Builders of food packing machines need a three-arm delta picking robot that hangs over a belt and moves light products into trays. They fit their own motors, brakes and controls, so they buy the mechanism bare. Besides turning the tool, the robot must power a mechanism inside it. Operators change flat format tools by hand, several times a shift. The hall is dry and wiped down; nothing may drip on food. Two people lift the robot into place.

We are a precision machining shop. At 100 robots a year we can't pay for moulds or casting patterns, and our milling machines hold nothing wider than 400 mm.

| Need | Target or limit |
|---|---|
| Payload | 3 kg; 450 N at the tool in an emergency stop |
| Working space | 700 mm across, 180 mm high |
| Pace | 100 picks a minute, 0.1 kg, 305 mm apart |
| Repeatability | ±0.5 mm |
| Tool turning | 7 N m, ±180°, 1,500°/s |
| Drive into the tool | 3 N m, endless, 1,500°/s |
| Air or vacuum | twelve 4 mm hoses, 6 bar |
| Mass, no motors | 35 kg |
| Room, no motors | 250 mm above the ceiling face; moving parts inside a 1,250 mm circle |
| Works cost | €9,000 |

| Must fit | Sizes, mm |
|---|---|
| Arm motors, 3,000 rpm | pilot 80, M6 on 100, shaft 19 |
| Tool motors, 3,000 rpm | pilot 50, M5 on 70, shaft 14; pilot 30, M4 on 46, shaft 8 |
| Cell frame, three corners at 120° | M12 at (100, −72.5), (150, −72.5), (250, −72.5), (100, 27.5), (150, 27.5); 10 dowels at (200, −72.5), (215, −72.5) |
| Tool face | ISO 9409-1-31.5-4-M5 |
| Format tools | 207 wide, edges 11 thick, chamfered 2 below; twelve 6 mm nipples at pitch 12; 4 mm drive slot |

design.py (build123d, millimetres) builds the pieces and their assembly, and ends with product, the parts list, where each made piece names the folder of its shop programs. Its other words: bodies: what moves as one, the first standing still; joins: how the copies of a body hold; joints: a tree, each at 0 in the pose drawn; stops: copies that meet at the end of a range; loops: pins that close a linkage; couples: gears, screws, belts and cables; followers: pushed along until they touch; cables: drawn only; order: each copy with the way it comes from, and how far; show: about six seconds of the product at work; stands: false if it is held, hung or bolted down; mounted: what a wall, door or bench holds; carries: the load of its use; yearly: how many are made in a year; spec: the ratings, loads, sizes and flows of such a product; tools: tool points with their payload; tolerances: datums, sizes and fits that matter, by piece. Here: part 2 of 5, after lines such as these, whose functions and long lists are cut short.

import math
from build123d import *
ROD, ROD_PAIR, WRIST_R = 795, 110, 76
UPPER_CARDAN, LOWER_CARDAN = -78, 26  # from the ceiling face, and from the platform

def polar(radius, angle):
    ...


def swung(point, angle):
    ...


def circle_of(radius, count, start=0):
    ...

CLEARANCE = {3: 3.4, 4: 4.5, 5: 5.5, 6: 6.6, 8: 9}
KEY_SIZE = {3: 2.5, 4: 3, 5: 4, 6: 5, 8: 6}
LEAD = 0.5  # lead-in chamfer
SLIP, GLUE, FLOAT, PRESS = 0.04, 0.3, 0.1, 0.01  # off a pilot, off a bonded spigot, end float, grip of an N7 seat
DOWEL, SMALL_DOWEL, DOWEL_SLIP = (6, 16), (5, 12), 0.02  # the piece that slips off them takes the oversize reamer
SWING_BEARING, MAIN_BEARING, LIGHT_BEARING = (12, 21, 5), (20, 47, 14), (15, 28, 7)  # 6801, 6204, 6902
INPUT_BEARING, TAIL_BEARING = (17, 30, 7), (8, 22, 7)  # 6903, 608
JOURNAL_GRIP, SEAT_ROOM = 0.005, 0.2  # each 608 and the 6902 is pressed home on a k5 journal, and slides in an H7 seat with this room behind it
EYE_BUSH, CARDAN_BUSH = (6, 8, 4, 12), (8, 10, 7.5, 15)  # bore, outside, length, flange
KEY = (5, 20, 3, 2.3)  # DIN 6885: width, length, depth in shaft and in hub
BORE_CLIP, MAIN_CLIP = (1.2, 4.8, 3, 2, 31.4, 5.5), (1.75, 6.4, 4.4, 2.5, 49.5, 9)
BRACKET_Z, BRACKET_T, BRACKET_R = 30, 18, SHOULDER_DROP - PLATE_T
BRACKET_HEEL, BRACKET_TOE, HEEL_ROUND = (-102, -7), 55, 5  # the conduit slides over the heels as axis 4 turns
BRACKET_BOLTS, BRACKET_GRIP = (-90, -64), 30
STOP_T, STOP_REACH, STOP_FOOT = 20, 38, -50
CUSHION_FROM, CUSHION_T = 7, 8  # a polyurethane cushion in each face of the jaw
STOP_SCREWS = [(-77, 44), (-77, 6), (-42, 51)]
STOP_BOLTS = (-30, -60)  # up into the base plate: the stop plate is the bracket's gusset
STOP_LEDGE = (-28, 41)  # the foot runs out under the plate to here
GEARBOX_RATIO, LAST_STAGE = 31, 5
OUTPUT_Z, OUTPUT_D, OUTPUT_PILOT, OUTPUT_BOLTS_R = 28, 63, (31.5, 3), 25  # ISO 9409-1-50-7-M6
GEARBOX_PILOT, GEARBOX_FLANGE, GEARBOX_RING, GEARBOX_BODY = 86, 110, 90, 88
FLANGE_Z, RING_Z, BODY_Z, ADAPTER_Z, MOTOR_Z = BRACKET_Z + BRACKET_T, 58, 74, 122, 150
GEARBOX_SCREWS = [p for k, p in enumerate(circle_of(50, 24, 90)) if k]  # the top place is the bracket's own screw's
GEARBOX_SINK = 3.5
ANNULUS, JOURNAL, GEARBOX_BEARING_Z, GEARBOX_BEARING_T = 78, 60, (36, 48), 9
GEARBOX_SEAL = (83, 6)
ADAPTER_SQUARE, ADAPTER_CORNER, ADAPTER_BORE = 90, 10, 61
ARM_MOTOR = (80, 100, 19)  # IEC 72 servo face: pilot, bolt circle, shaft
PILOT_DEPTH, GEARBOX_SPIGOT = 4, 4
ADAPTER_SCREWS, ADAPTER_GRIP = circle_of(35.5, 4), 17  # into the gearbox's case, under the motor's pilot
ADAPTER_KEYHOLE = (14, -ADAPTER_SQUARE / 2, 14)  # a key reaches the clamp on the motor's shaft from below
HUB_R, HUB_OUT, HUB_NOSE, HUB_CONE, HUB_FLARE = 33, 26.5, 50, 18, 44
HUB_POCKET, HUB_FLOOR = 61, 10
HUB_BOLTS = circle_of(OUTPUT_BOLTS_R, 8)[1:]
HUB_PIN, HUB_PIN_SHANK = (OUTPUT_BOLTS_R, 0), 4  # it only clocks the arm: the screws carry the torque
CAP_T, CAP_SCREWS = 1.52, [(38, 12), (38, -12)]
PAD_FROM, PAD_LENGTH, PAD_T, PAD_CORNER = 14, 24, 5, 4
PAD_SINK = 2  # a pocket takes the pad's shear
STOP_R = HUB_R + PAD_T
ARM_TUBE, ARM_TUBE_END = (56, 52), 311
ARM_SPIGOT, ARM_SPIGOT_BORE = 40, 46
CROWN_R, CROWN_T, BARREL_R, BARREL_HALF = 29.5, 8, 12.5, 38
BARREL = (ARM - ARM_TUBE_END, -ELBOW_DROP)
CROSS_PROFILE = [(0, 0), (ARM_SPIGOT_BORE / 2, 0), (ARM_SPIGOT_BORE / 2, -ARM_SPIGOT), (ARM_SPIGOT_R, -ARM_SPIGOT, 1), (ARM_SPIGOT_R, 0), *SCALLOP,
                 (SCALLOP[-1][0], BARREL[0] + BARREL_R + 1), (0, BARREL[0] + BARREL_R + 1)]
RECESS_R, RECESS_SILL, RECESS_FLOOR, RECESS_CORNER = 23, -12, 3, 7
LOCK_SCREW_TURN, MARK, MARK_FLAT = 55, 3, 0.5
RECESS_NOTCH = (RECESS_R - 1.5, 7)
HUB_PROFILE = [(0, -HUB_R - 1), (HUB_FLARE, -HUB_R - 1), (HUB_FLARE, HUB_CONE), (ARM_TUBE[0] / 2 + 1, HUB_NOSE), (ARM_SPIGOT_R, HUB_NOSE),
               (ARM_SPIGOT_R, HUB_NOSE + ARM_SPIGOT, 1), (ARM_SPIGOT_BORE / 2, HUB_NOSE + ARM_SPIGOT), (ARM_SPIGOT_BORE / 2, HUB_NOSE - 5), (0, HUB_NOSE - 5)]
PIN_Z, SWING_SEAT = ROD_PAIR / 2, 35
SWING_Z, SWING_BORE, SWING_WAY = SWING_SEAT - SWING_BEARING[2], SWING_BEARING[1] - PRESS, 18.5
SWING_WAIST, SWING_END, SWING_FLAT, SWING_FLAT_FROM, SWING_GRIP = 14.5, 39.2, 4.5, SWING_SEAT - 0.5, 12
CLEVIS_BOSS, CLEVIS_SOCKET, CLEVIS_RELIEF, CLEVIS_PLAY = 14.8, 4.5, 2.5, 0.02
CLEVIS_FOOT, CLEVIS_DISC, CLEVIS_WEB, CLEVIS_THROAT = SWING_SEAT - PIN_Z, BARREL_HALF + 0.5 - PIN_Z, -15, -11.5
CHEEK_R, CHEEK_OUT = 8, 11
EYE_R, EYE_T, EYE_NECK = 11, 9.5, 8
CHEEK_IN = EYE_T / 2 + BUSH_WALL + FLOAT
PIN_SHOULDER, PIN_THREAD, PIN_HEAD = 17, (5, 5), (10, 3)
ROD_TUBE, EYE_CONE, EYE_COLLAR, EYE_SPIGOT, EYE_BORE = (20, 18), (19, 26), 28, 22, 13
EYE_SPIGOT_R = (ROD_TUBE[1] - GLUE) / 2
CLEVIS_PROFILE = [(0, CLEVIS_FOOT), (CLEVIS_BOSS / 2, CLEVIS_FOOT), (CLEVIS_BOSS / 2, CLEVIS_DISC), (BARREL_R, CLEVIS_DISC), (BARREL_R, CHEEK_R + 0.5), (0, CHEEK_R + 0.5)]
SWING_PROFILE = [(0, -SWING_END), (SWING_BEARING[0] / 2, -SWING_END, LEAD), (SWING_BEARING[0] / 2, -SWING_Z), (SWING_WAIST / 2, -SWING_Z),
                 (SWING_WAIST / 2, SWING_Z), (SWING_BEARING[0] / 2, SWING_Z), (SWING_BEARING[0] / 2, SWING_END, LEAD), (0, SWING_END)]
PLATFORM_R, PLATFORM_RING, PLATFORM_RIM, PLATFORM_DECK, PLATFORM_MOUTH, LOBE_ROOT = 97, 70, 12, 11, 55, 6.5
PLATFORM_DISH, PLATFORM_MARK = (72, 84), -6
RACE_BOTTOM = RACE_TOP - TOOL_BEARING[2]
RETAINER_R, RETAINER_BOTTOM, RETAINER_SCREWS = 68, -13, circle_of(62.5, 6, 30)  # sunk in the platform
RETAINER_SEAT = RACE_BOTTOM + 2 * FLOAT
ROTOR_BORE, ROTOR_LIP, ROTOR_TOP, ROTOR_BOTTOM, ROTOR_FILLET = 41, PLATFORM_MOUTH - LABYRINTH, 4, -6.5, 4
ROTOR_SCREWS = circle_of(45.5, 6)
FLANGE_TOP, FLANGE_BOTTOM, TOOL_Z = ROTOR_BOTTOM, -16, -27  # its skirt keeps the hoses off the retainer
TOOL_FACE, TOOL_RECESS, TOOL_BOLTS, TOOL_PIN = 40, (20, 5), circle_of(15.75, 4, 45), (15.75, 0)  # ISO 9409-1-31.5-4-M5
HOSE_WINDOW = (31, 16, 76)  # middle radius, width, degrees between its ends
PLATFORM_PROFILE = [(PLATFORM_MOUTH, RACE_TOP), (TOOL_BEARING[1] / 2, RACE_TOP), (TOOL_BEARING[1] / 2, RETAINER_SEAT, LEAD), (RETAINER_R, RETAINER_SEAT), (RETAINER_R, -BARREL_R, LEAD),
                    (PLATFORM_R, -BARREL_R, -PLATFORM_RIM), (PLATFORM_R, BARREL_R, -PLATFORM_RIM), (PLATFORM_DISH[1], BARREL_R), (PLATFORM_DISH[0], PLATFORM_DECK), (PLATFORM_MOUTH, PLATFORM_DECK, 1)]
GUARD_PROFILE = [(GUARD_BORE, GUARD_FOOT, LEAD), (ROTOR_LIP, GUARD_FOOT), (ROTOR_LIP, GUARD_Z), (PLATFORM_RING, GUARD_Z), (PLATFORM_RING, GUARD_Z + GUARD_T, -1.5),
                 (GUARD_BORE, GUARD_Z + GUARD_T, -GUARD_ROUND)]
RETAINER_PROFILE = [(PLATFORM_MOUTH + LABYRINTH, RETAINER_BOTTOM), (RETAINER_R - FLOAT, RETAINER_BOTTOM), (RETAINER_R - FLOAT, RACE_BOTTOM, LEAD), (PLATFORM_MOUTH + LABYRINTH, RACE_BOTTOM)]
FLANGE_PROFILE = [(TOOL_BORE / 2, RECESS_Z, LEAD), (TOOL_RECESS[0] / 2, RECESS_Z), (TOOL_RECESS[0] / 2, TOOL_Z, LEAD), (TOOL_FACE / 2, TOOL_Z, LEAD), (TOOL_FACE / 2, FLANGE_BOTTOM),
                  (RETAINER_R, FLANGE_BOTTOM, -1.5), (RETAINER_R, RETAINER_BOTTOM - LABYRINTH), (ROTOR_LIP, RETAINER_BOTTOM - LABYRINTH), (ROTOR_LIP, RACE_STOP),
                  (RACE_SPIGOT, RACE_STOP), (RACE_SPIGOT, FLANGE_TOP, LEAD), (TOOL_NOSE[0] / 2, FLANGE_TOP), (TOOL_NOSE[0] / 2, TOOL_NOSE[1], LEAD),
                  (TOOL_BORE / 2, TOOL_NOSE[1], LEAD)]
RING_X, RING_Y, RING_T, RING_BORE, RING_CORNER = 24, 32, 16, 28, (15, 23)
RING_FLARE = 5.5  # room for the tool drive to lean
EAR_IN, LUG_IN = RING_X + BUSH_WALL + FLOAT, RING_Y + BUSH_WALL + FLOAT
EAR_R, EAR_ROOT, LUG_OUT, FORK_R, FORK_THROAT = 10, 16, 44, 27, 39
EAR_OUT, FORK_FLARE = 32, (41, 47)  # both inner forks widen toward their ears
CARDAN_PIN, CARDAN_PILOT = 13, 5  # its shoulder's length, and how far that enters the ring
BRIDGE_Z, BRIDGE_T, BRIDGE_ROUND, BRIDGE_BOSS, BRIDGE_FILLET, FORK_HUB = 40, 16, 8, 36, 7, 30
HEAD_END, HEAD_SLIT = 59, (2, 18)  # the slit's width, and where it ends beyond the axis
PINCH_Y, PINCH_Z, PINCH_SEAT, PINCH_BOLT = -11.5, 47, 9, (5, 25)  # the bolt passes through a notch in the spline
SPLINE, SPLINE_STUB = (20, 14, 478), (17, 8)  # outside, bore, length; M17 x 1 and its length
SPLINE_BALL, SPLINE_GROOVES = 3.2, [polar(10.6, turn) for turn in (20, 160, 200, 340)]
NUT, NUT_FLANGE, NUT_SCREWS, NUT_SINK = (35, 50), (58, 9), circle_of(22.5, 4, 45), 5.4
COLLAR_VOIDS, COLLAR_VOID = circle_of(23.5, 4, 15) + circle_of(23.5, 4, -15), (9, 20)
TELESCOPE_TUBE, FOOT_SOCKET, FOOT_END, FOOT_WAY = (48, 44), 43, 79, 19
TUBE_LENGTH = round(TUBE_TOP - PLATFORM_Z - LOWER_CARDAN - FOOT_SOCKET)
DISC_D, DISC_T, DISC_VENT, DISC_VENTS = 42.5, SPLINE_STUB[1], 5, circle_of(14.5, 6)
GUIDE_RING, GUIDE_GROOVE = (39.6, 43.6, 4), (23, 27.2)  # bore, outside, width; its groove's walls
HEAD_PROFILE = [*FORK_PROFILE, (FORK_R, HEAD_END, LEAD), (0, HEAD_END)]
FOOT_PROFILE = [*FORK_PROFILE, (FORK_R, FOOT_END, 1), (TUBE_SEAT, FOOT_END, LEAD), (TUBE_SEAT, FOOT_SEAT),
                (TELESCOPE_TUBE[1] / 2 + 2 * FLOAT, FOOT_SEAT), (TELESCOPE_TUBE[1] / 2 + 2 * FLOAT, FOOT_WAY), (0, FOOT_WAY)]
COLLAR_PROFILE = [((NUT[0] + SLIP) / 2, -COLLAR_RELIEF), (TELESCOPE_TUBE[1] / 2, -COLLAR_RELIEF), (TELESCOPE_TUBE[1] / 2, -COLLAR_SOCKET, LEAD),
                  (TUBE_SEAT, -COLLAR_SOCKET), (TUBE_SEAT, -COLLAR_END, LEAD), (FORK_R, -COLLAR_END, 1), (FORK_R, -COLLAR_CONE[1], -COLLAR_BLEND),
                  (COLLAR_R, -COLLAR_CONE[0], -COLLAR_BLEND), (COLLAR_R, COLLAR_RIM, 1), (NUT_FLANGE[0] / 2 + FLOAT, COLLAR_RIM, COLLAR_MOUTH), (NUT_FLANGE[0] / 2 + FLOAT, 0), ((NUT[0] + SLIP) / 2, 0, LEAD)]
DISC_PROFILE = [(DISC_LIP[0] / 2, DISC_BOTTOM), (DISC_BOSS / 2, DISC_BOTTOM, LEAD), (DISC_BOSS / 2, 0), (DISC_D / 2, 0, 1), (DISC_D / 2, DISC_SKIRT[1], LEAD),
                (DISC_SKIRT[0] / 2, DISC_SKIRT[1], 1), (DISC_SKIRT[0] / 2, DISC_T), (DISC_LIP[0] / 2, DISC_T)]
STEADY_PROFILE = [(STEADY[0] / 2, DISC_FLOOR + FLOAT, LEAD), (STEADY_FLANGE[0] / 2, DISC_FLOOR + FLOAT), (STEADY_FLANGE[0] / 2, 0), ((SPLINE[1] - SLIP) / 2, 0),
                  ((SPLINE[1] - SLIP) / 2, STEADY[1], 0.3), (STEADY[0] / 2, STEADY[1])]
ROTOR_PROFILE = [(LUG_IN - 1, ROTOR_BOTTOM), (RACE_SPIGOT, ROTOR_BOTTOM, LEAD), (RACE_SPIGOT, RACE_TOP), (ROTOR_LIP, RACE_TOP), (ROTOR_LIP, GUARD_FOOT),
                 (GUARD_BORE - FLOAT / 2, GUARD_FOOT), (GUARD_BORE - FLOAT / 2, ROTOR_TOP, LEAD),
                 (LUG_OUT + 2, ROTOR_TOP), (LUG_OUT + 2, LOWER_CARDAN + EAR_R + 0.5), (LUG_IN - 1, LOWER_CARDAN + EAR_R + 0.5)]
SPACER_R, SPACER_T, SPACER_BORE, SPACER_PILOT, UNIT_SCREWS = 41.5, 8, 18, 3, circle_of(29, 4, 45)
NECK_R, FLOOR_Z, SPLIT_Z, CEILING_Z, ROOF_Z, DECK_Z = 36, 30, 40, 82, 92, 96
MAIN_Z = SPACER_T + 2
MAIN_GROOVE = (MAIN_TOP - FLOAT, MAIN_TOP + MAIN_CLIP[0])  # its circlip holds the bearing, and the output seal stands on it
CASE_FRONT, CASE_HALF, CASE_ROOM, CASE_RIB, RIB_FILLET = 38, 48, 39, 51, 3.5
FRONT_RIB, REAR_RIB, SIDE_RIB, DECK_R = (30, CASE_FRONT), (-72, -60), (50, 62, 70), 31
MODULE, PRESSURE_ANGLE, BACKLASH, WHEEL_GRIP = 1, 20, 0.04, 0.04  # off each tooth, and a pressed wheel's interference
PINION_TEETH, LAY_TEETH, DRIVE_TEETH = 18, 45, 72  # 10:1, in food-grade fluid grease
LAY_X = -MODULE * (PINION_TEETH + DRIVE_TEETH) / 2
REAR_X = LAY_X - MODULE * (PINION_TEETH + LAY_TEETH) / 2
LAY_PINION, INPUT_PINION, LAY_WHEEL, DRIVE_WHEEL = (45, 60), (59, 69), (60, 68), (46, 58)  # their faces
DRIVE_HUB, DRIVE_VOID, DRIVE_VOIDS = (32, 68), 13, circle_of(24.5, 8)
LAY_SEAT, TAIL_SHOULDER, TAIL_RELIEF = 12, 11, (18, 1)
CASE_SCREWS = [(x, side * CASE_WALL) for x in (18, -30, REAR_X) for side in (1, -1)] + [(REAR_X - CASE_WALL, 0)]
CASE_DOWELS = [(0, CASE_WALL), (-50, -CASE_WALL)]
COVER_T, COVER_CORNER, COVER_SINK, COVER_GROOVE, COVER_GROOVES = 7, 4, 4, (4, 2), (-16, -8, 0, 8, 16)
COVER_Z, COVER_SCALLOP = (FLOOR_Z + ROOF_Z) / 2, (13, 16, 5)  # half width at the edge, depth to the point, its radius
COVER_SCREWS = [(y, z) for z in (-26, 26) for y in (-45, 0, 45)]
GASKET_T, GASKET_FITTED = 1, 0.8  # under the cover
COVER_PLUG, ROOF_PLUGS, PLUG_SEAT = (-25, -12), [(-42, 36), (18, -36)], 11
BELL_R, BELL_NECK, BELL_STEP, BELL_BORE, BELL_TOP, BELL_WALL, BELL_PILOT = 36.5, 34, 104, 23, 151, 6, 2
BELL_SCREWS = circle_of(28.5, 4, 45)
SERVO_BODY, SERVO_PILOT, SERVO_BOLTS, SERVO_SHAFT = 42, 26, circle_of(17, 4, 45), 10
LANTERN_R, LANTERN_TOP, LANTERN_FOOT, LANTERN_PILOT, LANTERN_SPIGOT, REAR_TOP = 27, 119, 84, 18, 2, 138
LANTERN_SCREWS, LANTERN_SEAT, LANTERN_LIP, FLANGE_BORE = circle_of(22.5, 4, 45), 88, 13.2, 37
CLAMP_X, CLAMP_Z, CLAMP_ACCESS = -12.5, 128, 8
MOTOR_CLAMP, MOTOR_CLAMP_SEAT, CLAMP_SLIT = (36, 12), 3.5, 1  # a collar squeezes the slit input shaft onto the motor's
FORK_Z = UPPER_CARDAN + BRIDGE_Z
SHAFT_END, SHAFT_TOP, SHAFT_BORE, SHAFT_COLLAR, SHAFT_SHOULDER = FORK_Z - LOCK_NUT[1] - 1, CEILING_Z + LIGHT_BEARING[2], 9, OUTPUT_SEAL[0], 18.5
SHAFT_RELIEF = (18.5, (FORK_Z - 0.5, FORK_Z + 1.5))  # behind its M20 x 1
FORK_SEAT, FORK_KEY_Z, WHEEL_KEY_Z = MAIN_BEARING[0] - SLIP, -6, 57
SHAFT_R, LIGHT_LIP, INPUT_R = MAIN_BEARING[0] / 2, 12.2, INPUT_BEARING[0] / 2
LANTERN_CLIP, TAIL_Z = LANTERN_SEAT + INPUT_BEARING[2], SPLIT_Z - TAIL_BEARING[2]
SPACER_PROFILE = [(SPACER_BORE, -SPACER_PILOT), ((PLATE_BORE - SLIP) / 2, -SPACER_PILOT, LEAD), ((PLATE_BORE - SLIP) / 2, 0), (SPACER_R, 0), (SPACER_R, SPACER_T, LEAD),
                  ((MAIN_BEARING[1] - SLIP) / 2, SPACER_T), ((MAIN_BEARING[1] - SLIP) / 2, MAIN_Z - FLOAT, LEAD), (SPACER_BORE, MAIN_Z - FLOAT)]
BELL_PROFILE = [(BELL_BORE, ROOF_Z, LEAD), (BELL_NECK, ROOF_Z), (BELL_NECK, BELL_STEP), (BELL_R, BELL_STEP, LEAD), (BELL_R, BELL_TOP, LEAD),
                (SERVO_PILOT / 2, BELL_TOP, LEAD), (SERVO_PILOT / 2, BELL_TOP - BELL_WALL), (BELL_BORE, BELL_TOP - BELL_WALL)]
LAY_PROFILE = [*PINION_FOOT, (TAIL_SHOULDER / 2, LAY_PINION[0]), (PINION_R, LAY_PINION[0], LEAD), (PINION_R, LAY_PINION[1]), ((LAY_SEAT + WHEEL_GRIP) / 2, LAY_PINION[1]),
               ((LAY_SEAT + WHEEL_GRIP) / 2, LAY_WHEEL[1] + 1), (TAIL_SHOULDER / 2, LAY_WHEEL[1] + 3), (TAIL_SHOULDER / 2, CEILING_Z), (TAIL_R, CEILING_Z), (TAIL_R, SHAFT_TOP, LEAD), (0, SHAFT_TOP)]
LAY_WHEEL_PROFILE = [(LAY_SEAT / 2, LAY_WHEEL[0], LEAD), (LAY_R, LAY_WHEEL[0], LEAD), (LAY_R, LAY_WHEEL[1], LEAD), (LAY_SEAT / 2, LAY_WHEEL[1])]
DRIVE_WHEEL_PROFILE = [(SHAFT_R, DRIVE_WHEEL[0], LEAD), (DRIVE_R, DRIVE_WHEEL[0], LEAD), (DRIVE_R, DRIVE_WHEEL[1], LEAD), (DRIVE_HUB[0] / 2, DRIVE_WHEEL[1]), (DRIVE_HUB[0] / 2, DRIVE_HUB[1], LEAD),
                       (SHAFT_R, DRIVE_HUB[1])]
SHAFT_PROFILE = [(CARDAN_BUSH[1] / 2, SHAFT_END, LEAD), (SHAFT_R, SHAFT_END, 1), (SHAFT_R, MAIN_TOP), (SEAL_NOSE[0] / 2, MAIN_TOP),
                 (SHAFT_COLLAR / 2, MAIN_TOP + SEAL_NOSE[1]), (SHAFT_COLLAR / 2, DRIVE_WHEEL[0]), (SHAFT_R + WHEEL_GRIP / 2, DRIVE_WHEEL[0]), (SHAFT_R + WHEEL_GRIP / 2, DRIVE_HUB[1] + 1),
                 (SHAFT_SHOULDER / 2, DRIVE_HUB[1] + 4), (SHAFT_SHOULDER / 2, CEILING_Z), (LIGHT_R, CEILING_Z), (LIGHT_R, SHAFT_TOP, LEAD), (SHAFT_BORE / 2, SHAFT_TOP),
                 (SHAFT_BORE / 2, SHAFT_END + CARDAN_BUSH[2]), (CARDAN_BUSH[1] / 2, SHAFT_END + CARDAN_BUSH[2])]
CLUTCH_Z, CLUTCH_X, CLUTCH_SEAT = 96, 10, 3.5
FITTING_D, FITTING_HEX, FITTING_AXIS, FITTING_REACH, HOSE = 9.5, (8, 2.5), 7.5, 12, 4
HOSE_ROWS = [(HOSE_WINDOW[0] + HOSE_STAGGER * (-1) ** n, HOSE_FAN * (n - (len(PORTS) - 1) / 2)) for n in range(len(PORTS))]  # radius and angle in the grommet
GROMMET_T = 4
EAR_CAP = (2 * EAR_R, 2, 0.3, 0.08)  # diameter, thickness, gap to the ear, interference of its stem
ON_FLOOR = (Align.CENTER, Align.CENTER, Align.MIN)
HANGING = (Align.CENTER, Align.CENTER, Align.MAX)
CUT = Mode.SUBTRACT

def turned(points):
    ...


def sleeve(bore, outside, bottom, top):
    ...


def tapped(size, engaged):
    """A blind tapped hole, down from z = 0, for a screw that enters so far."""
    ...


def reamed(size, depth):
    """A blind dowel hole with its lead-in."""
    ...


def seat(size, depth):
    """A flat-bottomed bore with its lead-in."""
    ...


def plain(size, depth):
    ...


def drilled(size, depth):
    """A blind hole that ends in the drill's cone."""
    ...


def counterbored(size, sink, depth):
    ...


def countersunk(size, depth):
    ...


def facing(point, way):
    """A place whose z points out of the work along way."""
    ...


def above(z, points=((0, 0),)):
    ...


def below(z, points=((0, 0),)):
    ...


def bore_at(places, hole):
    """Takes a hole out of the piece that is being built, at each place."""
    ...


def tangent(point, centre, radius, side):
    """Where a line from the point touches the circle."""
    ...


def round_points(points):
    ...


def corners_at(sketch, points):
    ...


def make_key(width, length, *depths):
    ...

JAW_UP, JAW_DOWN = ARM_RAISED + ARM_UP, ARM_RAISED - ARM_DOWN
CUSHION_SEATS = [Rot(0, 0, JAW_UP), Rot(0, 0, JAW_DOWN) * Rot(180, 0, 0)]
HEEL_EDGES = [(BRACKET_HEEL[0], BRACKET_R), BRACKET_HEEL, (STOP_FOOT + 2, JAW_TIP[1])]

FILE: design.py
def make_stop_cushion():
    """Polyurethane, 95 Shore A. Its round end bears on the jaw, and takes the pad's drag."""
    with BuildPart() as cushion:
        with BuildSketch():
            with Locations((CUSHION_FROM + CUSHION_T, STOP_R)):
                Circle(CUSHION_T)
                Rectangle(2 * CUSHION_T, CUSHION_T, align=(Align.CENTER, Align.MAX), mode=CUT)
                Rectangle(STOP_REACH - CUSHION_FROM - CUSHION_T, CUSHION_T, align=(Align.MIN, Align.MIN))
        extrude(amount=STOP_T / 2, both=True)
    return cushion.part


def stop_outline():
    """A jaw round the hub: the cushions in its two faces meet the pads at the ends of the swing."""
    face = [(0, STOP_R), (CUSHION_FROM + CUSHION_T, STOP_R), (STOP_REACH, STOP_R + CUSHION_T)]
    upper, lower = [swung(p, JAW_UP) for p in face], [swung((x, -y), JAW_DOWN) for x, y in reversed(face)]
    with BuildSketch() as outline:
        with BuildLine():
            Polyline(*upper, (upper[-1][0], BRACKET_R), *HEEL_EDGES, *lower)
            RadiusArc(lower[-1], upper[0], STOP_R)
        make_face()
    return outline.sketch


def stop_edge(y):
    return [facing((x, y, STOP_T / 2), (0, -1, 0)) for x in STOP_BOLTS]


def make_stop_plate():
    high = BRACKET_Z + STOP_T / 2
    jaw = stop_outline()
    with BuildPart() as stop:
        extrude(jaw, amount=STOP_T, dir=(0, 0, 1))
        with BuildSketch() as foot:
            add(jaw)
            with Locations((STOP_FOOT, STOP_LEDGE[1])):
                Rectangle(2 * BRACKET_R, 2 * BRACKET_R, align=(Align.MIN, Align.MAX), mode=CUT)
            with Locations((STOP_LEDGE[0], 0)):
                Rectangle(2 * BRACKET_R, 4 * BRACKET_R, align=(Align.MIN, Align.CENTER), mode=CUT)
            fillet(corners_at(foot, [(STOP_FOOT, STOP_LEDGE[1])]), 7)
        extrude(amount=high, dir=(0, 0, 1))
        fillet(stop.edges().group_by(Axis.Z)[0].sort_by(Axis.X)[:2], HEEL_ROUND)
        bore_at([Pos(0, 0, STOP_T / 2) * place for place in CUSHION_SEATS], make_stop_cushion())
        bore_at(below(0, STOP_SCREWS), counterbored(6, high - BRACKET_GRIP, high))
        bore_at(stop_edge(-BRACKET_R), counterbored(6, 2 * BRACKET_R - BRACKET_GRIP, 2 * BRACKET_R))
    return stop.part


SEAL_Z = BRACKET_Z - 0.5
STAGE_Z, STAGE_END, INPUT_WALL = BODY_Z + 1, 92, 104
LAST_SUN, FIRST_SUN = ANNULUS / (LAST_STAGE - 1), ANNULUS / (GEARBOX_RATIO / LAST_STAGE - 1)


def planets(sun, bottom, top):
    with BuildPart() as rollers:
        with BuildSketch(Plane.XY.offset(bottom)):
            with PolarLocations((ANNULUS + sun) / 4, 3):
                Circle((ANNULUS - sun) / 4 - 0.3)
        extrude(amount=top - bottom)
    return rollers.part


def make_gearbox_flange():
    seal, deep = GEARBOX_SEAL
    with BuildPart() as flange:
        add(turned([(seal / 2, SEAL_Z), (GEARBOX_PILOT / 2, SEAL_Z, LEAD), (GEARBOX_PILOT / 2, FLANGE_Z), (GEARBOX_FLANGE / 2, FLANGE_Z), (GEARBOX_FLANGE / 2, RING_Z, LEAD),
                    (ANNULUS / 2, RING_Z), (ANNULUS / 2, SEAL_Z + deep), (seal / 2, SEAL_Z + deep)]))
        bore_at(above(RING_Z, GEARBOX_SCREWS), counterbored(3, GEARBOX_SINK, RING_Z - FLANGE_Z))
    return flange.part


def make_gearbox_seal():
    seal, deep = GEARBOX_SEAL
    return sleeve(OUTPUT_D + FLOAT, seal, SEAL_Z, SEAL_Z + deep)


def make_gearbox_bearing():
    return sleeve(JOURNAL + 0.06, ANNULUS, 0, GEARBOX_BEARING_T)


def make_gearbox_ring_gear():
    return turned([(ANNULUS / 2, RING_Z), (GEARBOX_RING / 2, RING_Z), (GEARBOX_RING / 2, BODY_Z, LEAD), (ANNULUS / 2, BODY_Z)])


CASE_THREADS = above(ADAPTER_Z, ADAPTER_SCREWS)


def make_gearbox_case():
    spigot, end = (ADAPTER_BORE - SLIP) / 2, ADAPTER_Z + GEARBOX_SPIGOT
    with BuildPart() as case:
        add(turned([(ANNULUS / 2, BODY_Z), (GEARBOX_BODY / 2, BODY_Z), (GEARBOX_BODY / 2, ADAPTER_Z, 1), (spigot, ADAPTER_Z), (spigot, end, LEAD),
                    (ADAPTER_BORE / 2 - 5, end), (ADAPTER_BORE / 2 - 5, INPUT_WALL), (15.03, INPUT_WALL), (15.03, STAGE_END), (ANNULUS / 2, STAGE_END)]))
        bore_at(CASE_THREADS, plain(4, 11))
    return case.part


def make_gearbox_output():
    pilot, long = OUTPUT_PILOT
    first, last = GEARBOX_BEARING_Z[0] - 0.05, GEARBOX_BEARING_Z[1] + GEARBOX_BEARING_T + 0.05
    with BuildPart() as output:
        add(turned([(0, OUTPUT_Z + long + 1), (pilot / 2, OUTPUT_Z + long + 1), (pilot / 2, OUTPUT_Z, LEAD), (OUTPUT_D / 2, OUTPUT_Z), (OUTPUT_D / 2, first), (JOURNAL / 2, first),
                    (JOURNAL / 2, last), (ANNULUS / 2 - 3, last), (ANNULUS / 2 - 3, RING_Z + 2), (5.03, RING_Z + 2), (5.03, FLANGE_Z), (0, FLANGE_Z)]))
        add(planets(LAST_SUN, RING_Z + 2, BODY_Z))
        bore_at(below(OUTPUT_Z, HUB_BOLTS), plain(6, 13))
        bore_at(below(OUTPUT_Z, [HUB_PIN]), seat(DOWEL[0], DOWEL[1] / 2 + 1))
    return output.part


def make_gearbox_stage():
    with BuildPart() as stage:
        add(turned([(0, FLANGE_Z + 1), (5, FLANGE_Z + 1), (5, RING_Z + 2 + FLOAT), (LAST_SUN / 2, RING_Z + 2 + FLOAT), (LAST_SUN / 2, STAGE_Z),
                    (ANNULUS / 2 - 3, STAGE_Z), (ANNULUS / 2 - 3, STAGE_Z + 4), (0, STAGE_Z + 4)]))
        add(planets(FIRST_SUN, STAGE_Z + 4, STAGE_END - 3))
    return stage.part


def make_gearbox_input():
    face, bore = MOTOR_Z - PILOT_DEPTH - 1, ARM_MOTOR[2] / 2
    return turned([(0, STAGE_Z + 4 + FLOAT), (FIRST_SUN / 2, STAGE_Z + 4 + FLOAT), (FIRST_SUN / 2, STAGE_END - 2), (18, STAGE_END - 2), (18, STAGE_END - FLOAT), (15, STAGE_END - FLOAT),
                   (15, INPUT_WALL + FLOAT), (20, INPUT_WALL + FLOAT), (20, face - 5), (ADAPTER_BORE / 2 - 0.5, face - 5), (ADAPTER_BORE / 2 - 0.5, face), (bore, face, LEAD), (bore, face - 38), (0, face - 38)])


def make_motor_adapter():
    thick = MOTOR_Z - ADAPTER_Z
    with BuildPart() as adapter:
        with BuildSketch() as square:
            Rectangle(ADAPTER_SQUARE, ADAPTER_SQUARE)
            chamfer(square.vertices(), ADAPTER_CORNER)
        extrude(amount=thick)
        bore_at(above(thick), seat(ARM_MOTOR[0], PILOT_DEPTH))
        bore_at(below(0), seat(ADAPTER_BORE, thick))
        bore_at(above(thick, circle_of(ARM_MOTOR[1] / 2, 4, 45)), tapped(6, 12))
        bore_at(above(thick, ADAPTER_SCREWS), counterbored(4, thick - ADAPTER_GRIP, thick))
        bore_at([facing(ADAPTER_KEYHOLE, (0, -1, 0))], plain(CLEARANCE[6], ADAPTER_SQUARE / 2))
    return adapter.part


# ================================================================ upper arms
def hub_body():
    with BuildPart() as hub:
        with BuildSketch(Plane.XY.offset(-HUB_OUT)):
            Circle(HUB_R)
            Rectangle(HUB_NOSE + ARM_SPIGOT + 1, 2 * HUB_R, align=(Align.MIN, Align.CENTER))
        extrude(amount=HUB_OUT + OUTPUT_Z)
        add(turned(HUB_PROFILE), rotation=(0, 90, 0), mode=Mode.INTERSECT)
    return hub.part


PAD_SEATS = [Pos(PAD_FROM + PAD_LENGTH / 2, side * (HUB_R - PAD_SINK), 0) * Rot(-90 * side, 0, 0) for side in (1, -1)]


def make_shoulder_hub():
    with BuildPart() as hub:
        add(hub_body())
        bore_at(below(-HUB_OUT), plain(HUB_POCKET, HUB_OUT + OUTPUT_Z - HUB_FLOOR))
        pilot, end = (OUTPUT_PILOT[0] - SLIP) / 2, OUTPUT_Z + OUTPUT_PILOT[1]
        add(turned([(0, OUTPUT_Z), (pilot, OUTPUT_Z), (pilot, end, LEAD), (0, end)]))
        bore_at(PAD_SEATS, make_stop_pad())
        bore_at(above(OUTPUT_Z, HUB_BOLTS), plain(CLEARANCE[6], HUB_FLOOR))
        bore_at(above(OUTPUT_Z, [HUB_PIN]), seat(HUB_PIN_SHANK, HUB_FLOOR))
        bore_at(below(-HUB_OUT, CAP_SCREWS), tapped(3, 6.5))
    return hub.part


def make_hub_cap():
    face = hub_body().faces().filter_by(Plane.XY).sort_by(Axis.Z)[0]
    with BuildPart() as cap:
        extrude(Pos(0, 0, HUB_OUT) * face, amount=CAP_T, dir=(0, 0, 1))
        bore_at(above(CAP_T, CAP_SCREWS), plain(CLEARANCE[3], CAP_T))
    return cap.part


def make_stop_pad():
    """Polyurethane, 95 Shore A. With its cushion it gives 10 degrees and takes 22 J at the gearbox's peak torque; both are renewed after a crash."""
    with BuildPart() as pad:
        with BuildSketch():
            RectangleRounded(PAD_LENGTH, STOP_T, PAD_CORNER)
        extrude(amount=PAD_SINK + PAD_T)
    return pad.part


def crosspiece_side():
    """Seen along the barrel: a wedge from the crown down to the barrel."""
    crown, heel = (CROWN_T, CROWN_R + 1), (0, -CROWN_R - 1)
    front, under = tangent(crown, BARREL, BARREL_R, -1), tangent(heel, BARREL, BARREL_R, 1)
    with BuildSketch() as side:
        with BuildLine():
            Polyline(front, crown, (0, crown[1]), heel, under)
            ThreePointArc(under, (BARREL[0] + BARREL_R, BARREL[1]), front)
        make_face()
    return side.sketch


def crosspiece_front():
    """Seen along the tube: flanks from the crown out to the barrel's ends."""
    corner, low = (BARREL[1] + BARREL_R, BARREL_HALF), BARREL[1] - BARREL_R - 1
    y, z = tangent(corner, (0, 0), CROWN_R, -1)
    with BuildSketch(Plane.YZ) as front:
        with BuildLine():
            Polyline((y, z), corner, (low, BARREL_HALF), (low, -BARREL_HALF), (corner[0], -BARREL_HALF), (y, -z))
            ThreePointArc((y, -z), (CROWN_R, 0), (y, z))
        make_face()
    return front.sketch


LOCK_Z = SWING_SEAT - SWING_BEARING[2] / 2
LOCK_SCREW = (4, 4)
ELBOW_LOCKS = [Pos(*BARREL, z) * facing((*polar(SWING_BEARING[1] / 2, LOCK_SCREW_TURN), 0), (*polar(1, LOCK_SCREW_TURN), 0)) for z in (LOCK_Z, -LOCK_Z)]
WRIST_LOCKS = [Rot(0, 0, 120 * k) * facing((WRIST_R + SWING_BEARING[1] / 2, y, 0), (1, 0, 0)) for k in range(3) for y in (LOCK_Z, -LOCK_Z)]


def swing_bore():
    """A seat at each end: the shoulders take the rods' side thrust."""
    radius, floor = SWING_BORE / 2, SWING_Z - FLOAT / 2
    half = [(SWING_WAY / 2, floor), (radius, floor), (radius, BARREL_HALF - LEAD), (radius + LEAD, BARREL_HALF), (0, BARREL_HALF)]
    return turned([(r, -z) for r, z in reversed(half)] + half)


def make_elbow_crosspiece():
    front = BARREL[0] + BARREL_R + 1
    with BuildPart() as cross:
        extrude(crosspiece_side(), amount=BARREL_HALF + 1, both=True)
        extrude(crosspiece_front(), amount=front, dir=(1, 0, 0), mode=Mode.INTERSECT)
        Box(ARM_SPIGOT + 1, ARM_TUBE[0], ARM_TUBE[0], align=(Align.MAX, Align.CENTER, Align.CENTER))
        add(turned(CROSS_PROFILE), rotation=(0, 90, 0), mode=Mode.INTERSECT)
        with BuildSketch(Plane.YZ.offset(RECESS_FLOOR)) as recess:
            Circle(RECESS_R)
            with Locations((RECESS_SILL, 0)):
                Rectangle(2 * RECESS_R, 2 * RECESS_R, align=(Align.MAX, Align.CENTER), mode=CUT)
            fillet(recess.vertices().group_by(Axis.X)[0], RECESS_CORNER)
            with Locations((RECESS_NOTCH[0], 0)):
                Circle(RECESS_NOTCH[1] / 2)
        extrude(amount=front, mode=CUT)
        bore_at([Pos(*BARREL)], swing_bore())
        bore_at(ELBOW_LOCKS, sleeve(0, LOCK_SCREW[0], -1, 8))
        split(bisect_by=Plane.XZ.offset(MARK_FLAT - CROWN_R))
        bore_at([facing((CROWN_T / 2, CROWN_R, 0), (0, 1, 0))], plain(MARK, 2))  # flat and hole take the calibration gauge
    return cross.part


# ================================================================ rods and their joints
def make_swing_shaft():
    with BuildPart() as shaft:
        add(turned(SWING_PROFILE))
        with Locations((0, SWING_FLAT, SWING_FLAT_FROM), Pos(0, SWING_FLAT, -SWING_FLAT_FROM) * Rot(0, 180, 0)):
            Box(SWING_WAIST, SWING_WAIST, SWING_WAIST, align=(Align.CENTER, Align.MIN, Align.MIN), mode=CUT)
        bore_at(above(SWING_END) + below(-SWING_END), tapped(5, SWING_GRIP))
    return shaft.part


def make_clevis():
    radius, flat = (SWING_BEARING[0] + CLEVIS_PLAY) / 2, SWING_FLAT + CLEVIS_PLAY / 2
    corner = math.sqrt(radius**2 - flat**2), flat - CLEVIS_RELIEF / 2
    with BuildPart() as clevis:
        with BuildSketch(Plane.XZ):
            Circle(CHEEK_R)
            Rectangle(2 * CHEEK_R, -CLEVIS_WEB, align=(Align.CENTER, Align.MAX))
        extrude(amount=CHEEK_OUT, both=True)
        with Locations((0, 0, CLEVIS_WEB)):
            Box(4 * BARREL_R, 4 * BARREL_R, BARREL_R, align=HANGING)
        add(turned(CLEVIS_PROFILE), mode=Mode.INTERSECT)
        with Locations((0, 0, CLEVIS_THROAT)):
            Box(4 * BARREL_R, 2 * CHEEK_IN, 4 * BARREL_R, align=ON_FLOOR, mode=CUT)
        with BuildSketch(Plane.XY.offset(CLEVIS_FOOT)):  # the shaft's flat clocks both clevises of a pair alike
            Circle(radius)
            with Locations((0, flat)):
                Rectangle(2 * radius, radius, align=(Align.CENTER, Align.MIN), mode=CUT)
            with Locations(corner, (-corner[0], corner[1])):  # room for the cutter, beside the flat
                Circle(CLEVIS_RELIEF / 2)
        extrude(amount=CLEVIS_SOCKET, mode=CUT)
        bore_at(above(CLEVIS_THROAT), countersunk(5, CLEVIS_THROAT - CLEVIS_FOOT))
        bore_at([facing((0, -CHEEK_OUT, 0), (0, -1, 0))], plain(EYE_BUSH[0], CHEEK_OUT))
        bore_at([facing((0, CHEEK_OUT, 0), (0, 1, 0))], plain(PIN_THREAD[0], CHEEK_OUT))
    return clevis.part


def eye_section():
    neck, end = EYE_NECK / 2, EYE_COLLAR + EYE_SPIGOT
    throat = (neck, math.sqrt(EYE_R**2 - neck**2))
    with BuildSketch(Plane.XZ) as section:
        with BuildLine():
            ThreePointArc((0, -EYE_R), (EYE_R, 0), throat)
            Polyline(throat, (neck, EYE_CONE[0]), (ROD_TUBE[0] / 2, EYE_CONE[1]), (ROD_TUBE[0] / 2, EYE_COLLAR), (EYE_SPIGOT_R, EYE_COLLAR), (EYE_SPIGOT_R, end),
                     (EYE_BORE / 2, end), (EYE_BORE / 2, EYE_COLLAR + 1), (0, EYE_COLLAR + 1), (0, -EYE_R))
        make_face()
        fillet(corners_at(section, [throat, (neck, EYE_CONE[0])]), 3)
        chamfer(corners_at(section, [(EYE_SPIGOT_R, end)]), LEAD)
    return section.sketch


def make_rod_eye():
    with BuildPart() as eye:
        revolve(eye_section(), Axis.Z)
        faces = [facing((0, side * EYE_T / 2, 0), (0, side, 0)) for side in (1, -1)]
        bore_at(faces, sleeve(0, 2 * EYE_R + 1, 0, EYE_R))
        bore_at(faces, seat(EYE_BUSH[1], EYE_T / 2))
    return eye.part

# ================================================================ platform
def make_platform():
    root = math.sqrt(PLATFORM_RING**2 - BARREL_HALF**2)
    with BuildPart() as platform:
        with BuildSketch() as plan:
            Circle(PLATFORM_RING)
            with PolarLocations(0, 3):
                Rectangle(PLATFORM_R + 1, 2 * BARREL_HALF, align=(Align.MIN, Align.CENTER))
            fillet(corners_at(plan, round_points([(root, BARREL_HALF), (root, -BARREL_HALF)])), LOBE_ROOT)
        extrude(amount=BARREL_R + 1, both=True)
        add(turned(PLATFORM_PROFILE), mode=Mode.INTERSECT)
        bore_at([Rot(0, 0, 120 * k) * facing((WRIST_R, 0, 0), (0, 1, 0)) for k in range(3)], swing_bore())
        bore_at(WRIST_LOCKS, sleeve(0, LOCK_SCREW[0], -1, 8))
        bore_at([Rot(0, 0, turn) * facing((PLATFORM_RING, 0, PLATFORM_MARK), (1, 0, 0)) for turn in (60, 180, 300)], drilled(MARK, 4))  # take the calibration gauge
        bore_at(below(RETAINER_SEAT, RETAINER_SCREWS), tapped(4, 7.5))
    return platform.part


def make_bearing_retainer():
    with BuildPart() as ring:
        add(turned(RETAINER_PROFILE))
        bore_at(below(RETAINER_BOTTOM, RETAINER_SCREWS), countersunk(4, RACE_BOTTOM - RETAINER_BOTTOM))
    return ring.part


def lugs(length):
    """The two outer cheeks of a cardan joint, from its centre up to that length."""
    with BuildPart() as pair:
        with BuildSketch(Plane.XZ.offset(LUG_IN), Plane.XZ.offset(-LUG_OUT)):
            Circle(EAR_R)
            Rectangle(2 * EAR_R, length, align=(Align.CENTER, Align.MIN))
            Circle(CARDAN_BUSH[1] / 2, mode=CUT)
        extrude(amount=LUG_OUT - LUG_IN)
    return pair.part


def make_tool_rotor():
    root = math.sqrt(ROTOR_BORE**2 - EAR_R**2)
    with BuildPart() as rotor:
        add(turned(ROTOR_PROFILE))
        split(bisect_by=Plane.XY.offset(ROTOR_TOP), keep=Keep.BOTTOM)
        with BuildSketch(Plane.XY.offset(ROTOR_BOTTOM)) as opening:
            Circle(ROTOR_BORE)
            with Locations((0, LUG_IN + EAR_R), (0, -LUG_IN - EAR_R)):
                Rectangle(2 * EAR_R, 2 * EAR_R, mode=CUT)
            fillet(corners_at(opening, [(x, y) for x in (EAR_R, -EAR_R) for y in (root, -root)]), ROTOR_FILLET)
        extrude(amount=ROTOR_TOP - ROTOR_BOTTOM, mode=CUT)
        with Locations(*below(LOWER_CARDAN)):
            add(lugs(LOWER_CARDAN - ROTOR_TOP))
        bore_at(above(ROTOR_TOP, ROTOR_SCREWS), plain(4, ROTOR_TOP - ROTOR_BOTTOM))
    return rotor.part


def make_hose_guard():
    return turned(GUARD_PROFILE)


def hose_window():
    radius, width, span = HOSE_WINDOW
    with BuildSketch() as window:
        with BuildLine(mode=Mode.PRIVATE) as arc:
            CenterArc((0, 0), radius, -span / 2, span)
        SlotArc(arc.edge(), width)
    return window.sketch


def make_hose_grommet():
    """Grips each hose in the flange's window, so that no flexing reaches the fittings."""
    with BuildPart() as grommet:
        extrude(hose_window(), amount=GROMMET_T, dir=(0, 0, 1))
        bore_at(above(GROMMET_T, [polar(*place) for place in HOSE_ROWS]), plain(HOSE, GROMMET_T))
    return grommet.part


def make_tool_flange():
    with BuildPart() as flange:
        add(turned(FLANGE_PROFILE))
        with BuildSketch(Plane.XY.offset(FLANGE_TOP)):
            with PolarLocations(0, 3):
                add(hose_window())
        extrude(amount=FLANGE_TOP - FLANGE_BOTTOM, dir=(0, 0, -1), mode=CUT)
        bore_at(below(FLANGE_BOTTOM, ROTOR_SCREWS), countersunk(4, FLANGE_TOP - FLANGE_BOTTOM))
        bore_at(below(TOOL_Z, TOOL_BOLTS), tapped(5, 8))
        bore_at(below(TOOL_Z, [TOOL_PIN]), reamed(SMALL_DOWEL[0], SMALL_DOWEL[1] / 2))
    return flange.part


# ================================================================ cardan joints and telescope
def ring_faces(reach, way):
    return [facing((side * reach * way[0], side * reach * way[1], 0), (side * way[0], side * way[1], 0)) for side in (1, -1)]


EAR_FACES, LUG_FACES = ring_faces(RING_X, (1, 0)), ring_faces(RING_Y, (0, 1))


def make_cardan_ring():
    waist, half = RING_BORE / 2, RING_T / 2
    with BuildPart() as ring:
        with BuildSketch():
            x, y = RING_X - RING_CORNER[0], RING_Y - RING_CORNER[1]
            Polygon((RING_X, y), (x, RING_Y), (-x, RING_Y), (-RING_X, y), (-RING_X, -y), (-x, -RING_Y), (x, -RING_Y), (RING_X, -y), align=None)
        extrude(amount=half, both=True)
        add(turned([(0, -half), (waist + RING_FLARE, -half), (waist, RING_FLARE - half), (waist, half - RING_FLARE), (waist + RING_FLARE, half), (0, half)]), mode=CUT)
        bore_at(EAR_FACES + LUG_FACES, seat(CARDAN_BUSH[0], CARDAN_PILOT))
        bore_at(EAR_FACES, plain(PIN_THREAD[0], RING_X))
        bore_at(LUG_FACES, tapped(PIN_THREAD[0], CARDAN_PILOT + PIN_THREAD[1]))
    return ring.part


def make_ear_cap():
    """Covers a pin of the foot fork beside the hoses; its stem sticks in the pin's socket."""
    (outside, thick, gap, grip), socket = EAR_CAP, KEY_SIZE[PIN_THREAD[0]]
    with BuildPart() as cap:
        add(turned([(0, 0), (socket - 1, 0), (socket - 1, gap), (outside / 2, gap), (outside / 2, gap + thick, -1), (0, gap + thick)]))
        with BuildSketch():
            RegularPolygon((socket + grip) / 2, 6, major_radius=False)
        extrude(amount=LEAD - socket)
    return cap.part


def make_drive_fork():
    top, root = MAIN_Z - UPPER_CARDAN, math.sqrt((BRIDGE_BOSS / 2) ** 2 - EAR_R**2)
    with BuildPart() as fork:
        with BuildSketch(Plane.XY.offset(BRIDGE_Z)) as bridge:
            Rectangle(2 * EAR_R, 2 * LUG_OUT)
            Circle(BRIDGE_BOSS / 2)
            fillet(corners_at(bridge, [(x, y) for x in (EAR_R, -EAR_R) for y in (root, -root)]), BRIDGE_FILLET)
        extrude(amount=BRIDGE_T)
        ends = fork.edges().group_by(Axis.Z)[-1].filter_by(Axis.X)
        fillet(ends, BRIDGE_ROUND)
        add(lugs(BRIDGE_Z))
        add(sleeve(0, FORK_HUB, BRIDGE_Z, top))
        bore_at(above(top), seat(MAIN_BEARING[0], top - BRIDGE_Z))
        with Locations((0, 0, BRIDGE_Z)):
            Box(SHAFT_R + KEY[3], KEY[0], top, align=(Align.MIN, Align.CENTER, Align.MIN), mode=CUT)
    return fork.part


def ear_outline():
    """An inner fork seen along its pins: the ear, and the body from the throat on."""
    with BuildSketch(Plane.YZ) as side:
        Circle(EAR_R)
        Rectangle(2 * EAR_R, FORK_THROAT, align=(Align.CENTER, Align.MIN))
        with Locations((0, FORK_THROAT)):
            Rectangle(3 * FORK_R, FOOT_END, align=(Align.CENTER, Align.MIN))
        fillet(corners_at(side, [(EAR_R, FORK_THROAT), (-EAR_R, FORK_THROAT)]), EAR_ROOT)
    return side.sketch


def inner_fork(profile):
    with BuildPart() as fork:
        add(turned(profile))
        extrude(ear_outline(), amount=EAR_OUT + 1, both=True, mode=Mode.INTERSECT)
        with Locations((0, 0, FORK_THROAT)):
            Box(2 * EAR_IN, 3 * FORK_R, FOOT_END, align=HANGING, mode=CUT)
        Cylinder(CARDAN_BUSH[1] / 2, 3 * FORK_R, rotation=(0, 90, 0), mode=CUT)
    return fork.part


PINCH = facing((PINCH_SEAT, PINCH_Y, PINCH_Z), (1, 0, 0))


def make_head_fork():
    """Its hub is slit, and clamps the spline."""
    (size, length), (slit, slit_end) = PINCH_BOLT, HEAD_SLIT
    with BuildPart() as fork:
        add(inner_fork(HEAD_PROFILE))
        bore_at(above(HEAD_END), seat(SPLINE[0], HEAD_END - FORK_THROAT))
        bore_at([PINCH * Pos(0, 0, FORK_R)], counterbored(size, FORK_R, FORK_R + PINCH_SEAT))
        bore_at([PINCH], tapped(size, length))
        with Locations((0, slit_end, FORK_THROAT)):
            Box(slit, 2 * FORK_R, HEAD_END, align=(Align.CENTER, Align.MAX, Align.MIN), mode=CUT)
    return fork.part


def make_foot_fork():
    return inner_fork(FOOT_PROFILE)


def make_spline_shaft():
    """Bought with machined ends: a thread for the guide disc below, and a notch for the pinch bolt above."""
    (outside, bore, length), (stub, long) = SPLINE, SPLINE_STUB
    with BuildPart() as shaft:
        add(turned([(bore / 2, 0), (stub / 2, 0, LEAD), (stub / 2, long), (outside / 2, long), (outside / 2, length, LEAD), (bore / 2, length, LEAD)]))
        bore_at(above(length, SPLINE_GROOVES), plain(SPLINE_BALL, length))
        with Locations((0, PINCH_Y, length + FORK_THROAT - PINCH_Z)):
            Cylinder(CLEARANCE[PINCH_BOLT[0]] / 2, outside, rotation=(0, 90, 0), mode=CUT)
    return shaft.part


def make_spline_nut():
    (outside, length), (flange, thick), bore = NUT, NUT_FLANGE, SPLINE[0] / 2 + 0.3
    with BuildPart() as nut:
        add(turned([(bore, thick - length), (outside / 2, thick - length, LEAD), (outside / 2, 0), (flange / 2, 0), (flange / 2, thick, LEAD), (bore, thick)]))
        with Locations(*above(thick, SPLINE_GROOVES)):
            add(plain(SPLINE_BALL - SLIP, length))
        bore_at(above(thick, NUT_SCREWS), counterbored(5, NUT_SINK, thick))
    return nut.part


def make_collar():
    with BuildPart() as collar:
        add(turned(COLLAR_PROFILE))
        bore_at(above(0, COLLAR_VOIDS), plain(*COLLAR_VOID))
        bore_at(above(0, NUT_SCREWS), tapped(5, 8.5))
    return collar.part


def make_guide_disc():
    with BuildPart() as disc:
        add(turned(DISC_PROFILE))
        add(sleeve(GUIDE_RING[0], GUIDE_RING[1], *GUIDE_GROOVE), mode=CUT)
        bore_at(above(DISC_T), tapped(*SPLINE_STUB))
        bore_at(above(DISC_T, DISC_VENTS), plain(DISC_VENT, DISC_T))  # they also take a pin spanner
    return disc.part


def make_steady_bush():
    """Carries the joint shaft's tube at the spline's end, between its two crosses."""
    return turned(STEADY_PROFILE)


def make_telescope_tube():
    outside, bore = TELESCOPE_TUBE
    return turned([(bore / 2, 0, LEAD), (outside / 2, 0), (outside / 2, TUBE_LENGTH), (bore / 2, TUBE_LENGTH, LEAD)])


def make_guide_ring():
    bore, outside, width = GUIDE_RING
    with BuildPart() as ring:
        add(sleeve(bore, outside, -width / 2, width / 2))
        Box(outside, 2, width, align=(Align.MIN, Align.CENTER, Align.CENTER), mode=CUT)
    return ring.part


def make_buffer_ring(bore, outside, length):
    """Cellular polyurethane, at each end of the telescope's stroke."""
    return sleeve(bore, outside, 0, length)


# ================================================================ top drive
def make_spacer():
    with BuildPart() as spacer:
        add(turned(SPACER_PROFILE))
        bore_at(above(SPACER_T, UNIT_SCREWS), plain(CLEARANCE[6], SPACER_T))
    return spacer.part


def case_outline(flank):
    """The housing's plan: a round back, and flanks sunk to that half width between two upright ribs."""
    with BuildSketch() as plan:
        with Locations((REAR_X, 0)):
            Circle(CASE_HALF)
            Rectangle(CASE_FRONT - REAR_X, 2 * CASE_RIB, align=(Align.MIN, Align.CENTER))
        for start, end, half in ((REAR_RIB[1], FRONT_RIB[0], flank), (REAR_X - 2 * RIB_FILLET, REAR_RIB[0], CASE_HALF)):
            with Locations(*[((start + end) / 2, side * (half + 2 * RIB_FILLET)) for side in (1, -1)]):
                RectangleRounded(end - start, 4 * RIB_FILLET, RIB_FILLET, mode=CUT)
    return plan.sketch


COVER_PLACE = Plane(origin=(CASE_FRONT, 0, COVER_Z), x_dir=(0, 1, 0), z_dir=(1, 0, 0)).location
COVER_THREADS = [COVER_PLACE * place for place in above(0, COVER_SCREWS)]
TAILS = [(REAR_X, 0), (LAY_X, 0)]


def make_housing_floor():
    with BuildPart() as floor:
        extrude(Pos(0, 0, FLOOR_Z) * case_outline(CASE_HALF), amount=SPLIT_Z - FLOOR_Z)
        add(sleeve(0, 2 * NECK_R, SPACER_T, FLOOR_Z))
        bore_at(below(SPACER_T) + above(SPLIT_Z), seat(MAIN_BEARING[1], SPLIT_Z - SPACER_T))
        add(sleeve(0, MAIN_CLIP[4], *MAIN_GROOVE), mode=CUT)
        bore_at(below(SPACER_T, UNIT_SCREWS), tapped(6, 11))
        bore_at(above(SPLIT_Z, CASE_SCREWS), plain(CLEARANCE[4], SPLIT_Z - FLOOR_Z))
        bore_at(above(SPLIT_Z, CASE_DOWELS), reamed(SMALL_DOWEL[0], SMALL_DOWEL[1] / 2))
        bore_at(above(SPLIT_Z, TAILS), seat(TAIL_BEARING[1], TAIL_BEARING[2] + SEAT_ROOM))
        bore_at(above(TAIL_Z, TAILS), plain(*TAIL_RELIEF))
        bore_at(COVER_THREADS[:3], tapped(4, 9))
    return floor.part


def make_housing():
    plan = case_outline(CASE_HALF)
    with BuildPart() as housing:
        extrude(Pos(0, 0, SPLIT_Z) * plan, amount=ROOF_Z - SPLIT_Z)
        extrude(Pos(0, 0, SIDE_RIB[1]) * case_outline(SIDE_RIB[0]), amount=SIDE_RIB[2] - SIDE_RIB[1])
        with BuildSketch(Plane.XY.offset(ROOF_Z)) as deck:
            add(plan)
            with Locations((REAR_RIB[1], 0)):
                Rectangle(4 * CASE_RIB, 4 * CASE_RIB, align=(Align.MIN, Align.CENTER), mode=CUT)
            with Locations((REAR_X, 0)):
                Circle(DECK_R)
            root = math.sqrt(DECK_R**2 - (REAR_RIB[1] - REAR_X) ** 2)
            fillet(corners_at(deck, [(REAR_RIB[1], root), (REAR_RIB[1], -root)]), 2 * RIB_FILLET)
        extrude(amount=DECK_Z - ROOF_Z)
        add(turned([(0, ROOF_Z), (BELL_BORE - SLIP / 2, ROOF_Z), (BELL_BORE - SLIP / 2, ROOF_Z + BELL_PILOT, LEAD), (0, ROOF_Z + BELL_PILOT)]))
        with BuildSketch(Plane.XY.offset(SPLIT_Z)):
            with Locations((REAR_X, 0)):
                Circle(CASE_ROOM)
                Rectangle(CASE_FRONT - REAR_X, 2 * CASE_ROOM, align=(Align.MIN, Align.CENTER))
        extrude(amount=CEILING_Z - SPLIT_Z, mode=CUT)
        bore_at(below(CEILING_Z), seat(LIGHT_BEARING[1], LIGHT_BEARING[2] + SEAT_ROOM))
        bore_at(below(CEILING_Z), plain(2 * LIGHT_LIP, DECK_Z - CEILING_Z))
        bore_at(above(DECK_Z, [(REAR_X, 0)]), seat(2 * LANTERN_PILOT, DECK_Z - CEILING_Z))
        bore_at(below(CEILING_Z, BELL_SCREWS), plain(CLEARANCE[5], DECK_Z - CEILING_Z))
        bore_at([Pos(REAR_X, 0) * place for place in below(CEILING_Z, LANTERN_SCREWS)], plain(CLEARANCE[4], DECK_Z - CEILING_Z))
        bore_at(below(CEILING_Z, TAILS[1:]), seat(TAIL_BEARING[1], TAIL_BEARING[2] + SEAT_ROOM))
        bore_at(below(SHAFT_TOP, TAILS[1:]), plain(*TAIL_RELIEF))
        bore_at(below(CEILING_Z, ROOF_PLUGS), plain(5, DECK_Z - CEILING_Z))
        bore_at(below(SPLIT_Z, CASE_SCREWS), tapped(4, 10))
        bore_at(below(SPLIT_Z, CASE_DOWELS), reamed(SMALL_DOWEL[0] + DOWEL_SLIP, SMALL_DOWEL[1] / 2))
        bore_at(COVER_THREADS[3:], tapped(4, 9))
    return housing.part


def cover_scallops():
    """A notch with a round point, at the middle screw of each long edge."""
    (half, deep, radius), edge = COVER_SCALLOP, ROOF_Z - COVER_Z
    with BuildSketch() as notches:
        Polygon((-half, edge), (0, edge - deep), (half, edge), align=None)
        fillet(corners_at(notches, [(0, edge - deep)]), radius)
        mirror(about=Plane.XZ)
    return notches.sketch


def make_housing_cover():
    wide, deep = COVER_GROOVE
    with BuildPart() as cover:
        with BuildSketch():
            RectangleRounded(2 * CASE_RIB, ROOF_Z - FLOOR_Z, COVER_CORNER)
        extrude(amount=COVER_T)
        with Locations(*[(0, y, COVER_T) for y in COVER_GROOVES]):
            Box(2 * CASE_RIB, wide, deep, align=HANGING, mode=CUT)
        extrude(Pos(0, 0, COVER_T) * cover_scallops(), amount=deep, dir=(0, 0, -1), mode=CUT)
        bore_at(above(COVER_T, COVER_SCREWS), counterbored(4, COVER_SINK, COVER_T))
        bore_at(above(COVER_T, [COVER_PLUG]), plain(PLUG_SEAT, deep))
        bore_at(above(COVER_T, [COVER_PLUG]), plain(5, COVER_T))
    return cover.part


def make_cover_gasket():
    with BuildPart() as gasket:
        with BuildSketch():
            RectangleRounded(2 * CASE_RIB, ROOF_Z - FLOOR_Z, COVER_CORNER)
            RectangleRounded(2 * CASE_ROOM, CEILING_Z - SPLIT_Z, COVER_CORNER, mode=CUT)
            with Locations(*COVER_SCREWS):
                Circle(CLEARANCE[4] / 2, mode=CUT)
        extrude(amount=GASKET_T)
    return gasket.part


def make_bell():
    with BuildPart() as bell:
        add(turned(BELL_PROFILE))
        bore_at(above(BELL_TOP, SERVO_BOLTS), plain(CLEARANCE[4], BELL_WALL))
        bore_at(below(ROOF_Z, BELL_SCREWS), tapped(5, 10))
        bore_at([facing((-BELL_R, CLUTCH_X, CLUTCH_Z + CLUTCH_CLAMPS[1].position.Z), (-1, 0, 0))], plain(CLAMP_ACCESS, BELL_R))  # a key reaches the clutch
    return bell.part


def key_place(z, radius, key):
    return Plane(origin=(radius - key[2], 0, z), x_dir=(0, 0, 1), z_dir=(1, 0, 0)).location


SHAFT_KEYS = [key_place(z, SHAFT_R, KEY) for z in (FORK_KEY_Z, WHEEL_KEY_Z)]


def make_drive_shaft():
    with BuildPart() as shaft:
        add(turned(SHAFT_PROFILE))
        add(sleeve(SHAFT_RELIEF[0], SHAFT_COLLAR, *SHAFT_RELIEF[1]), mode=CUT)
        add(sleeve(FORK_SEAT, SHAFT_COLLAR, FORK_Z, MAIN_Z), mode=CUT)
        bore_at(SHAFT_KEYS, make_key(*KEY))
    return shaft.part


def tooth_gaps(teeth, faces):
    """What the hob takes from a spur gear's blank; a tooth stands on +x."""
    def involute(radius):
        angle = math.acos(min(base / radius, 1))
        return math.degrees(math.tan(angle) - angle)

    pitch = MODULE * teeth / 2
    base, root, tip = polar(pitch, PRESSURE_ANGLE)[0], pitch - 1.25 * MODULE, pitch + 1.1 * MODULE
    half = 90 / teeth + math.degrees(BACKLASH / 2 / pitch) - involute(pitch)
    flank = [polar(radius, half + involute(radius)) for radius in (max(base, root), pitch, tip)]
    foot = polar(root, half + involute(root))
    with BuildPart() as gaps:
        with BuildSketch(Plane.XY.offset(faces[0])):
            with BuildSketch(mode=Mode.PRIVATE) as gap:
                with BuildLine():
                    ThreePointArc(*flank)
                    Polyline((root, 0), foot, *flank[:base > root])
                    Polyline(flank[-1], (tip + MODULE, 0))
                    mirror(about=Plane.XZ)
                make_face()
            with PolarLocations(0, teeth, 180 / teeth):
                add(gap.sketch)
        extrude(amount=faces[1] - faces[0])
    return gaps.part


def make_drive_wheel():
    with BuildPart() as wheel:
        add(turned(DRIVE_WHEEL_PROFILE))
        add(tooth_gaps(DRIVE_TEETH, DRIVE_WHEEL), mode=CUT)
        bore_at(above(DRIVE_WHEEL[1], DRIVE_VOIDS), plain(DRIVE_VOID, DRIVE_WHEEL[1] - DRIVE_WHEEL[0]))
        Box(SHAFT_R + KEY[3], KEY[0], DRIVE_HUB[1], align=(Align.MIN, Align.CENTER, Align.MIN), mode=CUT)
    return wheel.part


def make_lay_shaft():
    with BuildPart() as shaft:
        add(turned(LAY_PROFILE))
        add(tooth_gaps(PINION_TEETH, LAY_PINION), mode=CUT)
    return shaft.part


def make_lay_wheel():
    with BuildPart() as wheel:
        add(turned(LAY_WHEEL_PROFILE))
        add(tooth_gaps(LAY_TEETH, LAY_WHEEL), mode=CUT)
    return wheel.part


def clamp_screws(x, seat_y, levels):
    return [facing((x, seat_y, z), (0, 1, 0)) for z in levels]


def slit_and_screw(size, screws, outside, length):
    """Slits the collar that is being built on the side of its screws, and drills it for them."""
    bore_at([screw * Pos(0, 0, outside) for screw in screws], counterbored(size, outside, outside + screws[0].position.Y))
    bore_at(screws, plain(size, outside))
    with Locations((math.copysign(outside / 2, screws[0].position.X), 0, 0)):
        Box(outside, CLAMP_SLIT, length, align=ON_FLOOR, mode=CUT)
